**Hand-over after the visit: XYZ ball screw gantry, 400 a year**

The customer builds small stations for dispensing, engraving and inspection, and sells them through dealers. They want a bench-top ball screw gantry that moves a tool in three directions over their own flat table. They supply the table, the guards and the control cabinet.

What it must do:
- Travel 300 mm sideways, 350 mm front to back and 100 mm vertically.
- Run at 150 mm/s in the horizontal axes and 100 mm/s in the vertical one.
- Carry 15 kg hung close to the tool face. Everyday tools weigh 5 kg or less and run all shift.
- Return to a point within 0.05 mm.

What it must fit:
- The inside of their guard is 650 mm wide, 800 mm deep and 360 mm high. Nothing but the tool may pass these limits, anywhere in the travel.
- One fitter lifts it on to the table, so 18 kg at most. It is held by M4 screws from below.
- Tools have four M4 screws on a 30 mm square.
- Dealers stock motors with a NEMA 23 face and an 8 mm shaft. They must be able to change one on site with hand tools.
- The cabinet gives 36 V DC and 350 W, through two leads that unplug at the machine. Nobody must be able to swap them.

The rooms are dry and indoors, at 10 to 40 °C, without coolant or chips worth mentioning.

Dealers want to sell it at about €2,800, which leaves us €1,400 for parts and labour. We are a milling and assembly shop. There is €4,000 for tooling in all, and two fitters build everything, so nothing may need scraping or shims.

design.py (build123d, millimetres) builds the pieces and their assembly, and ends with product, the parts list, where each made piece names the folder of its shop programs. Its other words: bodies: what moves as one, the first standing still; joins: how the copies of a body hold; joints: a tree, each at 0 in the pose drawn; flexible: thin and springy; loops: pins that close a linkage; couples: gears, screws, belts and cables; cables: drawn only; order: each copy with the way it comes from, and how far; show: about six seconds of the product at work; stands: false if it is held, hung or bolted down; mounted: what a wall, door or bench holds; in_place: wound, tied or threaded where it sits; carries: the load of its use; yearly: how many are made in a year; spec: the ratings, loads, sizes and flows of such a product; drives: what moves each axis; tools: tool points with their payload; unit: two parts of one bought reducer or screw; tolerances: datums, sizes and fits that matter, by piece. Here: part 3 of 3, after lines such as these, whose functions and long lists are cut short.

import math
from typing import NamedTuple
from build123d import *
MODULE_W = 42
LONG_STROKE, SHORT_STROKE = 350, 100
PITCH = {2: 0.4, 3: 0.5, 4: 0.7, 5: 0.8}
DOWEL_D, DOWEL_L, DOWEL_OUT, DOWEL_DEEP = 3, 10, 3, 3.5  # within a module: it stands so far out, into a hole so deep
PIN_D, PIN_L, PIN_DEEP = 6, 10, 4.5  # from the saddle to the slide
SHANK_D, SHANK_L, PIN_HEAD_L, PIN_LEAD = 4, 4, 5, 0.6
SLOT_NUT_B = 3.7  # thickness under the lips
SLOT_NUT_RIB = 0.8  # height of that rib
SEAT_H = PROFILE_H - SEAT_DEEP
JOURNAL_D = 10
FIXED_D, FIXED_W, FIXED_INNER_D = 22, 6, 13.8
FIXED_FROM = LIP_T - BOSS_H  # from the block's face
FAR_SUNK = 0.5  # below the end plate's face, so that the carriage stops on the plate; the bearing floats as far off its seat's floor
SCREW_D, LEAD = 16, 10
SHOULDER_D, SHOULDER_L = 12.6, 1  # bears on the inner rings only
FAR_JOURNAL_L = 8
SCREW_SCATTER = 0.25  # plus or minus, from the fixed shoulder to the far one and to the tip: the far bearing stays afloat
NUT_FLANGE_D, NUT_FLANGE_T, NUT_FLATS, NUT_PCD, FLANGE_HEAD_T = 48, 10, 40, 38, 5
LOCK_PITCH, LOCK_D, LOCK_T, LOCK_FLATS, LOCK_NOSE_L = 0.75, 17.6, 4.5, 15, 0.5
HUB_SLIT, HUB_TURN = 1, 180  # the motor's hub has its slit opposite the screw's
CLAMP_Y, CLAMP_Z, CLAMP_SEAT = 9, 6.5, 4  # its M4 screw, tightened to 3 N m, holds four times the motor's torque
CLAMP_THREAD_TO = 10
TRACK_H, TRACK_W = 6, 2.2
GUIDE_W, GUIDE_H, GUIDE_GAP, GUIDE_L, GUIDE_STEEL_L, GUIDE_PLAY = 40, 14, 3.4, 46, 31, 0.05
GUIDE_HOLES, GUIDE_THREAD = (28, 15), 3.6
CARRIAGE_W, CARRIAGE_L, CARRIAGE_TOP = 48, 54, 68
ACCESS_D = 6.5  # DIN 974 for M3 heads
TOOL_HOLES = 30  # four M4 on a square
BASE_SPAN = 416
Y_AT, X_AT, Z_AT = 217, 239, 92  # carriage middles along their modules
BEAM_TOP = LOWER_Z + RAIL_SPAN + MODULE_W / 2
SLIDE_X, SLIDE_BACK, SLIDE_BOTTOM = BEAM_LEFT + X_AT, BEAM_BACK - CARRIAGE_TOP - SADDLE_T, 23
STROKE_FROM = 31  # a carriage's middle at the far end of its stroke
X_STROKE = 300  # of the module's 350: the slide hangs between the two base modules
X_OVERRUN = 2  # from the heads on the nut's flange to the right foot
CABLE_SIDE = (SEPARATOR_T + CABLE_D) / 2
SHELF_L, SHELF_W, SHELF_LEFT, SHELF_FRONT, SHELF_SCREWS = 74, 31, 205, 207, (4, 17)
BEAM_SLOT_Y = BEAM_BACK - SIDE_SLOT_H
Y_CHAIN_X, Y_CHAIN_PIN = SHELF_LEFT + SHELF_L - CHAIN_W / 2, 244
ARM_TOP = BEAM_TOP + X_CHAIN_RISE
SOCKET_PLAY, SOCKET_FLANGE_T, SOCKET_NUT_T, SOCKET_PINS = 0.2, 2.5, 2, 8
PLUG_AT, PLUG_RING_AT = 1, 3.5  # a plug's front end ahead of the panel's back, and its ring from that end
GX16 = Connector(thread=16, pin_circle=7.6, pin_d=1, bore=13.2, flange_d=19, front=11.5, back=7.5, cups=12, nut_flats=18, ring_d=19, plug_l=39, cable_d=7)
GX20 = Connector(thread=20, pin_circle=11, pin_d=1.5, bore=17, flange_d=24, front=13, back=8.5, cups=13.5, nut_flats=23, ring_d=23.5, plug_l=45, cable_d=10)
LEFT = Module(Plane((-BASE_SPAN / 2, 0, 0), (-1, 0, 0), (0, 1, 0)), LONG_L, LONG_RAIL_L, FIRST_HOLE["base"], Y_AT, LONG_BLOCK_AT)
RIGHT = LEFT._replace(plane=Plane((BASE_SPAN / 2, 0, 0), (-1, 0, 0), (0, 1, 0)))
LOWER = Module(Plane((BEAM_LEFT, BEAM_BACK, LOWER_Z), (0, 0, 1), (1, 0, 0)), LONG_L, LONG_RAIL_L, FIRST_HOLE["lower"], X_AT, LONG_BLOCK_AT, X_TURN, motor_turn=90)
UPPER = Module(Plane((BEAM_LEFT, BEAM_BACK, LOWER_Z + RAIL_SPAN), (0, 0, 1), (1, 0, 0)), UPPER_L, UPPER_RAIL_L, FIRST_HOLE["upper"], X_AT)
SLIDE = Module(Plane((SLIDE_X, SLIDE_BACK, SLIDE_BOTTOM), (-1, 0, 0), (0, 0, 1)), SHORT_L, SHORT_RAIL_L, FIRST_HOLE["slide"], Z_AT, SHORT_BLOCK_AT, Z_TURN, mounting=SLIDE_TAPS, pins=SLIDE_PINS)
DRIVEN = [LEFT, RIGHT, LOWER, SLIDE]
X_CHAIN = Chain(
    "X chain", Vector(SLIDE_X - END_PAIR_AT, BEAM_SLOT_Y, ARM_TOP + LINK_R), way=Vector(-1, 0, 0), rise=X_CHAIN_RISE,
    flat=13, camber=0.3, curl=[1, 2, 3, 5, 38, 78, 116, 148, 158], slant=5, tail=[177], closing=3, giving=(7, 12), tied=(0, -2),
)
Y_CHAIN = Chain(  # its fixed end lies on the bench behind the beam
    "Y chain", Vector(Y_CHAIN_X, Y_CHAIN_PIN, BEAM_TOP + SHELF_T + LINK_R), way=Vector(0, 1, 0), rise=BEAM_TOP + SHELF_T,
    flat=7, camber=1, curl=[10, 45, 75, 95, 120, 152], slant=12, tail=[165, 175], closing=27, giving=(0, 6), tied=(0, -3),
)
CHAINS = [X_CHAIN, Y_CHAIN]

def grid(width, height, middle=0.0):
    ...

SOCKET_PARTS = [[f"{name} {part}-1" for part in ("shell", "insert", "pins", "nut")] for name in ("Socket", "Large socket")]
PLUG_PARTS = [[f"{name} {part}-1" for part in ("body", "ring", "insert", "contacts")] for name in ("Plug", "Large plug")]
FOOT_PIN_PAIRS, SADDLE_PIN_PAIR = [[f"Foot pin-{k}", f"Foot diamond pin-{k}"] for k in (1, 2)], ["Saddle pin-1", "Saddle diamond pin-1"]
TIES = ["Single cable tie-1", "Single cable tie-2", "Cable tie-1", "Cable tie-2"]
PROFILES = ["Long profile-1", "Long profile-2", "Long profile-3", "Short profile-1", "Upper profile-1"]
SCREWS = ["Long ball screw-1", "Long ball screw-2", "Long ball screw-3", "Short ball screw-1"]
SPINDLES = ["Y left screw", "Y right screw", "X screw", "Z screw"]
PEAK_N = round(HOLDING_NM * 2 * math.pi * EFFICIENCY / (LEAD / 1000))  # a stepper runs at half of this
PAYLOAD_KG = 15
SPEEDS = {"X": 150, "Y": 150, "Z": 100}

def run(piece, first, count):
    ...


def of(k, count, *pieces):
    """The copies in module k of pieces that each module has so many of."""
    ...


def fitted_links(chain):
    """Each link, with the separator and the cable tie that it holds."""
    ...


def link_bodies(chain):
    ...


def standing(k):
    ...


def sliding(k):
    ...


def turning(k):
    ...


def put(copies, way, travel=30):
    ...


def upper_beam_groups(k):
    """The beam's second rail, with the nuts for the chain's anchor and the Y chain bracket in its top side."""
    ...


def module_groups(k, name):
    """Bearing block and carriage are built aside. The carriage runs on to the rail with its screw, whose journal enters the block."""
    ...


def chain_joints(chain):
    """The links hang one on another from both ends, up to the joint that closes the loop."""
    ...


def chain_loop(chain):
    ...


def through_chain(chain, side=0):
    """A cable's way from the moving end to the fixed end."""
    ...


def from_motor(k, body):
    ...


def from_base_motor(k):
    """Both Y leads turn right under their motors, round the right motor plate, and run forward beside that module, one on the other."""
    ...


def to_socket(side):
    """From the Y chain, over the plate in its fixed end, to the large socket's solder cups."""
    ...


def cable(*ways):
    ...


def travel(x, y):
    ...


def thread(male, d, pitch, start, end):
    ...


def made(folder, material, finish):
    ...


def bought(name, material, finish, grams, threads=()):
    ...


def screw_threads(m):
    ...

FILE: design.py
def screw_tolerances(m):
    """The lengths to which the screw's machined ends are ordered."""
    shoulder = (SHOULDER_D + JOURNAL_D) / 4
    far_faces = [(0, shoulder, -FAR_SUNK), (0, 0, -FAR_SUNK - FAR_JOURNAL_L)]
    return {"datums": [(0, shoulder, m.block_at + FIXED_FROM)], "features": [{"at": at, "place": SCREW_SCATTER} for at in far_faces]}


def connector_pieces(gx, sockets, plugs, grams):
    """The parts of a socket and of its plug, with the grams of each."""
    socket = f"GX aviation connector, {gx.thread} mm panel socket, {SOCKET_PINS} pins, 5 A"
    plug = f"GX aviation plug GX{gx.thread}-{SOCKET_PINS}, {SOCKET_PINS} contacts, {gx.cable_d} mm cable, 5 A"
    zinc, phenolic, brass = ("zinc alloy, nickel plated", "nickel"), ("phenolic", "black plastic"), ("brass, silver plated", "brass")
    parts = [
        (socket, zinc, [thread(True, gx.thread, 1, (0, 0, 0), (0, 0, gx.front))]), (socket, phenolic, ()), (socket, brass, ()),
        (socket, ("brass, nickel plated", "nickel"), [thread(False, gx.thread, 1, (0, 0, 0), (0, 0, SOCKET_NUT_T))]),
        (plug, zinc, ()), (plug, zinc, [thread(False, gx.thread, 1, (0, 0, PLUG_RING_AT), (0, 0, gx.stop + 1.6))]), (plug, phenolic, ()), (plug, brass, ()),
    ]
    return {copy.removesuffix("-1"): bought(name, *made_of, mass, threads) for copy, (name, made_of, threads), mass in zip(sockets + plugs, parts, grams)}


BLACK, CLEAR_ANODISED, RED = "#2b2b2e anodised aluminium", "aluminium", "#c23a48 paint"
STEPPER = "NEMA stepper motor 23, 56 x 56, D shaft 8, 1.2 N m, 2.8 A"
GUIDE = "profile rail and carriage, wide miniature 12, cut to length, 3.92 kN"
BALL_SCREW = "ball screw and nut 16 x 10, rolled C7, cut to length with machined ends, 10.8 kN"
FIXED_BEARING = "angular contact ball bearing 7900-2RZ 10 x 22 x 6, 25 degrees, matched pair DB, light preload, 1.4 kN axial"
FAR_BEARING = "sealed ball bearing 6900-2RS 10 x 22 x 6"
DRAG_CHAIN = "drag chain 15 x 20, pitch 19, R28"
COUPLING = "jaw coupling D30 x 35 with clamp hubs, bores 8 x 8, 7 N m"
CABLE_TIE = "black nylon cable tie, 2.5 wide, tail cut off"
SLOT_NUT = "T-slot nut for profile, slot 5, M4, drop-in with ball, steel"
LOCATING_PIN = f"locating pin with shoulder, hardened and ground, head {ACCESS_D} g6 x {PIN_HEAD_L}, shank {SHANK_D} m6 x {SHANK_L}"
RAIL_GRAMS, SCREW_GRAMS = 1.5, 1.25  # a millimetre
LOWER_SCREWS, UPPER_SCREWS = (of(row, 2, "Beam screw") + of(row + 2, 2, "Beam screw") for row in (0, 1))
FRONT, REAR, ABOVE, BELOW, RIGHTWARD = (0, -1, 0), (0, 1, 0), (0, 0, 1), (0, 0, -1), (1, 0, 0)
TOOL_POINT = (SLIDE_X, SLIDE_BACK - CARRIAGE_TOP, SLIDE_BOTTOM + Z_AT)
X_END = (BASE_SPAN - MODULE_W - CARRIAGE_L) / 2 - NUT_FLANGE_T - FLANGE_HEAD_T - X_OVERRUN - SLIDE_X

product = {
    "name": "XYZ ball screw gantry, 40 series",
    "yearly": 400,
    "pieces": {
        "Long profile": made("long_profile", "aluminium 6063-T6", CLEAR_ANODISED),
        "Upper profile": made("upper_profile", "aluminium 6063-T6", CLEAR_ANODISED),
        "Short profile": made("short_profile", "aluminium 6063-T6", CLEAR_ANODISED),
        "End plate": made("end_plate", "aluminium 6061-T6", BLACK),
        "Motor plate": made("motor_plate", "aluminium 6061-T6", BLACK),
        "Bearing block": made("bearing_block", "aluminium 6061-T6", BLACK),
        "Bearing cap": made("bearing_cap", "aluminium 6061-T6", BLACK),
        "Carriage": made("carriage", "aluminium 6061-T6", BLACK),
        "Beam foot": made("beam_foot", "aluminium 6061-T6", BLACK),
        "Saddle": made("saddle", "aluminium 6061-T6", BLACK),
        "Y chain bracket": made("y_chain_bracket", "stainless steel 304", "stainless steel"),
        "Y chain plate": made("y_chain_plate", "stainless steel 304", "stainless steel"),
        "X chain bracket": made("x_chain_bracket", "aluminium 5052-H32", BLACK),
        "Connector bracket": made("connector_bracket", "stainless steel 304", "stainless steel"),
        "Lock nut": made("lock_nut", "free-cutting steel 11SMnPb30", "blackened steel") | {"threads": [thread(False, JOURNAL_D, LOCK_PITCH, (0, 0, 0), (0, 0, LOCK_T))]},
        "Coupling hub": bought(COUPLING, "aluminium", CLEAR_ANODISED, 24, [thread(False, 4, PITCH[4], (HUB_SLIT / 2, CLAMP_Y, CLAMP_Z), (CLAMP_THREAD_TO, CLAMP_Y, CLAMP_Z))]),
        "Spider": bought(COUPLING, "TPU", "#f0603c plastic", 3),
        **{name: bought(GUIDE, "bearing steel", "ground steel", RAIL_GRAMS * m.rail_length) for name, m in (("Base rail", LEFT), ("Lower rail", LOWER), ("Slide rail", SLIDE), ("Upper rail", UPPER))},
        "Guide block": bought(GUIDE, "bearing steel", "ground steel", 65, [thread(False, 3, PITCH[3], (x, GUIDE_H, z), (x, GUIDE_H - GUIDE_THREAD, z)) for x, z in grid(*GUIDE_HOLES)]),
        "Guide end caps": bought(GUIDE, "acetal (POM)", "black plastic", 6),
        **{name: bought(BALL_SCREW, "bearing steel", "bright steel", SCREW_GRAMS * (m.block_at + 25), screw_threads(m)) for name, m in (("Long ball screw", LEFT), ("Short ball screw", SLIDE))},
        "Ball nut": bought(BALL_SCREW, "bearing steel", "ground steel", 241),
        "Nut wiper": bought(BALL_SCREW, "acetal (POM)", "black plastic", 1.7),
        "Fixed bearing inner": bought(FIXED_BEARING, "bearing steel", "ground steel", 3),
        "Fixed bearing outer": bought(FIXED_BEARING, "bearing steel", "ground steel", 6),
        "Far bearing inner": bought(FAR_BEARING, "bearing steel", "ground steel", 3),
        "Far bearing outer": bought(FAR_BEARING, "bearing steel", "ground steel", 6),
        "Far bearing seals": bought(FAR_BEARING, "rubber NBR", "black rubber", 0.2),
        "Circlip": bought("shaft circlip DIN 471 10 x 1, groove 9.6 x 1.1", "spring steel", "blackened spring steel", 0.43),
        "Motor front cap": bought(STEPPER, "die-cast aluminium", RED, 60),
        "Motor stator": bought(STEPPER, "laminated steel", "black paint", 305),
        "Motor insulators": bought(STEPPER, "PA6-GF30", "white plastic", 3),
        "Motor windings": bought(STEPPER, "copper", "copper", 62),
        "Motor rear cap": bought(STEPPER, "die-cast aluminium", RED, 58),
        "Motor outlet": bought(STEPPER, "PA6-GF30", "black plastic", 4),
        "Motor lead board": bought(STEPPER, "FR4", "green plastic", 0.5),
        "Motor case screws": bought(STEPPER, "steel", "blackened steel", 9),
        "Motor outlet screws": bought(STEPPER, "steel", "zinc steel", 1),
        "Motor bearings": bought(STEPPER, "bearing steel", "ground steel", 24),
        "Motor wave washer": bought(STEPPER, "spring steel", "blackened spring steel", 0.3),
        "Motor rotor": bought(STEPPER, "laminated steel", "ground steel", 180),
        "Chain fixed end": bought(DRAG_CHAIN, "PA6-GF30", "black plastic", 6.4),
        "Drilled chain end": bought(DRAG_CHAIN, "PA6-GF30", "black plastic", 6.4),
        "Chain link": bought(DRAG_CHAIN, "PA6-GF30", "black plastic", 4.3),
        "Open chain link": bought(DRAG_CHAIN, "PA6-GF30", "black plastic", 3.8),
        "Chain moving end": bought(DRAG_CHAIN, "PA6-GF30", "black plastic", 6.5),
        "Chain separator": bought(DRAG_CHAIN, "PA6-GF30", "black plastic", 0.4),
        **{name: bought(CABLE_TIE, "PA66", "black plastic", 0.2) | {"flexible": True} for name in ("Cable tie", "Single cable tie")},
        "Lead clip": bought("nylon P-clip for two 5 mm cables, 8 wide, M3, black", "PA66", "black plastic", 0.4) | {"flexible": True},
        **connector_pieces(GX16, SOCKET_PARTS[0], PLUG_PARTS[0], (9.6, 1.2, 0.91, 1.4, 15.2, 5.8, 1.5, 1.18)),
        **connector_pieces(GX20, SOCKET_PARTS[1], PLUG_PARTS[1], (14.9, 2.4, 2.22, 2.4, 26.8, 9.6, 2.9, 2.5)),
        # Every screw goes in with medium thread locker, but for the chains' four, which have nylon-insert nuts
        **{name: {"bought": size, "finish": "stainless steel"} for name, size in {
            "Rail screw": "ISO4762 M4x10", "End plate screw": "ISO4762 M5x16", "Motor plate screw": "ISO4762 M5x16", "Motor screw": "ISO4762 M4x12",
            "Block screw": "ISO4762 M4x16", "Guide screw": "ISO4762 M3x8", "Flange screw": "ISO4762 M5x16", "Foot screw": "ISO4762 M4x10",
            "Beam screw": "ISO4762 M4x25", "Saddle screw": "ISO10642 M4x12", "Slide screw": "ISO4762 M4x12", "X bracket screw": "ISO4762 M4x10",
            "Y bracket screw": "ISO4762 M3x8", "Anchor screw": "ISO4762 M3x8", "Y plate screw": "ISO10642 M3x8", "Connector bracket screw": "ISO4762 M3x6", "Clip screw": "ISO4762 M3x8", "Side slot nut": "ISO4032 M3",
            "X chain screw": "ISO4762 M3x12", "Y chain screw": "ISO4762 M3x10", "Chain nut": "ISO10511 M3",
        }.items()},
        "Clamp screw": {"bought": "ISO4762 M4x12", "finish": "blackened steel"},
        "Set screw": {"bought": "ISO4026 M2x3", "finish": "blackened steel"},
        "Bearing cap screw": {"bought": "ISO10642 M3x12", "finish": "blackened steel"},  # tightened in turn to 0.6 N m
        **{name: {"bought": f"ISO2338 {DOWEL_D}x{DOWEL_L}"} for name in ("Dowel", "Plate dowel")},
        "Slide pin": {"bought": f"ISO2338 {PIN_D}x{PIN_L}"},
        **{name: bought(f"round {LOCATING_PIN}", "tool steel", "ground steel", 1.7) for name in ("Foot pin", "Saddle pin")},
        **{name: bought(f"diamond {LOCATING_PIN}", "tool steel", "ground steel", 1.1) for name in ("Foot diamond pin", "Saddle diamond pin")},
        "Rail nut": bought(SLOT_NUT, "mild steel", "zinc steel", 2.4, [thread(False, 4, PITCH[4], (0, 0, SLOT_NUT_RIB), (0, 0, -SLOT_NUT_B))]),
    },
    "tolerances": {"Long ball screw": screw_tolerances(LEFT), "Short ball screw": screw_tolerances(SLIDE)},

    "bodies": {
        "base": standing(0) + standing(1) + ["Drilled chain end-1", "Y chain plate-1", "Y plate screw-1"],
        "beam": sliding(0) + sliding(1) + standing(2) + standing(4) + LOWER_SCREWS + UPPER_SCREWS + run("Beam foot", 0, 2) + run("Foot screw", 0, 8) + sum(FOOT_PIN_PAIRS, [])
        + run("Side slot nut", 0, 4) + of(0, 2, "Y bracket screw", "Anchor screw", "Y chain screw") + of(1, 2, "Chain nut") + ["Y chain bracket-1", "Chain fixed end-1", "Chain moving end-2"],
        "saddle": sliding(2) + sliding(4) + standing(3) + run("Saddle screw", 0, 8) + run("Slide screw", 0, 4) + SADDLE_PIN_PAIR
        + of(0, 2, "Slide pin", "X bracket screw", "X chain screw", "Chain nut") + ["Saddle-1", "X chain bracket-1", "Chain moving end-1"],
        "tool carriage": sliding(3),
        **{name: turning(k) for k, name in enumerate(SPINDLES)},
        **{body: copies for chain in CHAINS for body, copies in zip(link_bodies(chain), fitted_links(chain))},
    },
    "joins": [
        *[[hub, shaft, "clamp"] for k in range(4) for hub, shaft in zip(of(k, 2, "Coupling hub"), (SCREWS[k], f"Motor rotor-{k + 1}"))],
        *[[f"Far bearing inner-{k + 1}", SCREWS[k], "press"] for k in range(4)],
        *[[copy, f"Bearing block-{k + 1}", "press"] for k in range(4) for copy in of(k, 2, "Dowel")],
        *[[copy, PROFILES[k], "press"] for k in range(5) for copy in of(k, 4, "Plate dowel")],
        *[[copy, f"Beam foot-{k + 1}", "press"] for k, pair in enumerate(FOOT_PIN_PAIRS) for copy in pair],
        *[[copy, "Saddle-1", "press"] for copy in SADDLE_PIN_PAIR + of(0, 2, "Slide pin")],
        *[[f"Circlip-{k + 1}", SCREWS[k], "snap"] for k in range(4)],
        *[[copy, f"Chain separator-{k + 1}", "tie"] for k, copy in enumerate(TIES)],
    ],
    "joints": [  # 2 to 5 past each end of its range a carriage meets an end plate, a bearing block or, on X, a foot of the beam
        {"name": "Y", "type": "slide", "on": "base", "moves": "beam", "at": RIGHT.at(0, SEAT_H + TRACK_H, Y_AT).position, "axis": REAR, "range": [STROKE_FROM - Y_AT, STROKE_FROM + LONG_STROKE - Y_AT]},
        {"name": "X", "type": "slide", "on": "beam", "moves": "saddle", "at": LOWER.at(0, SEAT_H + TRACK_H, X_AT).position, "axis": (1, 0, 0), "range": [X_END - X_STROKE, X_END]},
        {"name": "Z", "type": "slide", "on": "saddle", "moves": "tool carriage", "at": SLIDE.at(0, SEAT_H + TRACK_H, Z_AT).position, "axis": ABOVE, "range": [STROKE_FROM - Z_AT, STROKE_FROM + SHORT_STROKE - Z_AT]},
        *[{"name": name, "type": "hinge", "on": on, "moves": name, "at": m.on_axis(m.block_at + FIXED_W).position, "axis": m.plane.z_dir} for name, on, m in zip(SPINDLES, ("base", "base", "beam", "saddle"), DRIVEN)],
        *chain_joints(X_CHAIN),
        *chain_joints(Y_CHAIN),
    ],
    "loops": [chain_loop(chain) for chain in CHAINS],
    "couples": [{"follows": SPINDLES[k], "drive": axis, "ratio": -360 / LEAD, "between": [SCREWS[k], f"Ball nut-{k + 1}"], "unit": True} for k, axis in enumerate("YYXZ")],
    # Thrust at the nut. Each motor turns its screw directly, and Y has two
    "drives": [{"joint": axis, "by": of(k, 1, "Motor stator", "Motor rotor"), "rated": PEAK_N // 2, "peak": PEAK_N, "speed": SPEEDS[axis], "brake": False} for k, axis in enumerate("YYXZ")],
    "tools": [{"on": "Carriage-4", "at": TOOL_POINT, "payload_kg": PAYLOAD_KG}],
    # Electrics. The cabinet is left out, with its mains fuse, its earth and its two leads. In it an isolated 36 V, 10 A supply feeds four
    # fused chopper drivers (4.2 A peak, set to 2.8 A a phase and to half of that at rest) through a contactor. Each lead, 8 x 0.5 mm2,
    # ends in a plug (5 A) on the base's connector; their sizes differ, so they can't be swapped. Each motor has a 4 x 0.5 mm2 cable, X and Z one made for flexing:
    #   driver Y1 -> GX16-8 pins 1 to 4 -> left base motor;       driver Y2 -> GX16-8 pins 5 to 8 -> right base motor, stepped with Y1
    #   driver X  -> GX20-8 pins 1 to 4 -> Y chain -> beam motor;  driver Z  -> GX20-8 pins 5 to 8 -> Y chain -> X chain -> slide motor
    # The axes run open loop: there is no brake, encoder, switch or fan, and no other rail. To find its zero, an axis creeps on to its end
    # plate (X: on to a foot) at 5 mm/s and 1.4 A; both Y screws stall there, which squares the beam.
    # The stop button, or any driver's alarm, ramps all axes to rest within 0.1 s, and a timed safety relay then drops the contactor.
    # A ball screw doesn't lock itself. So a four-pole changeover relay, fed from behind the Z driver's fuse and through its alarm output,
    # takes both Z phases off the driver and only then shorts them. From rest the rated load then sinks at about 4 mm/s, on to the end plate.
    # Shorted phases don't catch a load that moves faster than 35 mm/s, and open ones hold nothing: lower Z before unplugging, and guard its way.
    # Each cable is gripped by its motor's outlet. The Y leads are clipped before their socket; the others are tied at both ends of each chain.
    "cables": [
        *[cable(from_base_motor(k)) for k in range(2)],
        cable(from_motor(2, "beam"),
              [["beam", (Y_CHAIN_X + 1, SHELF_FRONT - 13, BEAM_TOP - 17), (-0.3, 0, 1)], ["beam", (Y_CHAIN_X - 5, SHELF_FRONT + 6, BEAM_TOP + 11), (-0.05, 1, 0.15)]],
              through_chain(Y_CHAIN, -CABLE_SIDE), to_socket(-CABLE_SIDE)),
        cable(from_motor(3, "saddle"),
              [["saddle", (SLIDE_X + 2, SLIDE_BACK + 12, ARM_TOP + 22), REAR], ["saddle", (SLIDE_X + 2, BEAM_SLOT_Y - 22, ARM_TOP + 22), REAR], ["saddle", X_CHAIN.moving_pin + (0, CABLE_SIDE, 4), (-1, 0, -0.3)]],
              through_chain(X_CHAIN, CABLE_SIDE)[1:],
              [["beam", (SHELF_LEFT - 14, BEAM_SLOT_Y + CABLE_SIDE, BEAM_TOP + 19), (1, 0.12, 0.22)], ["beam", (Y_CHAIN_X - 14, Y_CHAIN_PIN + 6, BEAM_TOP + 28), (1, 0.4, -0.05)]],
              through_chain(Y_CHAIN, CABLE_SIDE)[1:], to_socket(CABLE_SIDE)),
    ],
    "order": [
        *[group for k, name in enumerate(("left module", "right module", "lower beam", "slide")) for group in module_groups(k, name)],
        *upper_beam_groups(4),
        *[{"group": name, "steps": [{"put": of(k, 1, "Beam foot")}, put(FOOT_PIN_PAIRS[k], BELOW)]} for k, name in enumerate(("left foot", "right foot"))],
        {"group": "pinned saddle", "steps": [{"put": ["Saddle-1"]}, put(SADDLE_PIN_PAIR, REAR), put(run("Slide pin", 0, 2), FRONT)]},
        {"group": "Y chain anchor", "steps": [{"put": ["Drilled chain end-1"]}, put(["Y chain plate-1"], ABOVE), put(["Y plate screw-1"], BELOW)]},
        {"group": "base connector", "steps": [{"put": ["Connector bracket-1"]}, *[step for *socket, nut in SOCKET_PARTS for step in (put(socket, REAR), put([nut], FRONT))]]},
        put(["@left module"], ABOVE, 100),
        put(["@right module"], ABOVE, 100),
        put(["@base connector"], RIGHTWARD),
        put(["Lead clip-1"], RIGHTWARD, 10),
        put(["Connector bracket screw-1", "Clip screw-1"], RIGHTWARD, 12),
        put(["@left foot"], ABOVE),
        put(["@right foot"], ABOVE),
        put(run("Foot screw", 0, 8), ABOVE),
        put(["@lower beam"], ABOVE, 120),
        put(LOWER_SCREWS, REAR),
        put(["@upper beam"], ABOVE, 60),
        put(UPPER_SCREWS, REAR),  # left loose until the saddle, run from end to end, has set the rails parallel
        put(["@pinned saddle"], FRONT),
        put(run("Saddle screw", 0, 8), FRONT),
        put(["@slide"], FRONT, 60),
        put(run("Slide screw", 0, 4), REAR),
        put(["X chain bracket-1"], REAR),
        put(run("X bracket screw", 0, 2), REAR),
        put(["Y chain bracket-1"], ABOVE),
        put(run("Y bracket screw", 0, 2), ABOVE),
        put(run("Chain fixed end", 0, 1), ABOVE),
        put(run("Anchor screw", 0, 2), ABOVE),
        put(["@Y chain anchor"], ABOVE),
        put(run("Chain moving end", 0, 2), ABOVE),
        put(of(0, 2, "X chain screw", "Y chain screw"), ABOVE),
        put(run("Chain nut", 0, 4), BELOW, 10),
        # A chain comes snapped together, and its first and last cheeks spring over the pins at its ends; here link by link
        *[{"put": copies[:2], "in_place": "opened"} for chain in CHAINS for copies in fitted_links(chain)],
        *[{"put": [copy], "in_place": "tied"} for copy in TIES],
        *[put(plug, FRONT) for plug in PLUG_PARTS],
    ],
    "show": [
        travel(1, 1), travel(2, 2), travel(3, 3), travel(3, 4),
        {"move": {"Z": -60}, "seconds": 0.6}, {"move": {"Z": 0}, "seconds": 0.6},
        travel(2, 3), travel(1, 2), travel(0, 1), travel(-1, 0), travel(-2, -1), travel(-2, -2),
        {"move": {"Z": -60}, "seconds": 0.6}, {"move": {"Z": 35}, "seconds": 0.95},
        travel(-1, -1), travel(0, 0),
    ],
    "carries": [{"on": ["Carriage-4"], "newtons": round(PAYLOAD_KG * 9.81)}],
    "stands": False,
    "mounted": ["Long profile-1", "Long profile-2", "Drilled chain end-1"],  # the buyer screws them to one table, and guards the open screws
    "spec": {
        "grams": 14000,
        "volts": 36,
        "watts": 350,
        "mates": [["Motor plate-1", "NEMA 23"], ["Carriage-4", f"holes {TOOL_HOLES}"]],
    },
}
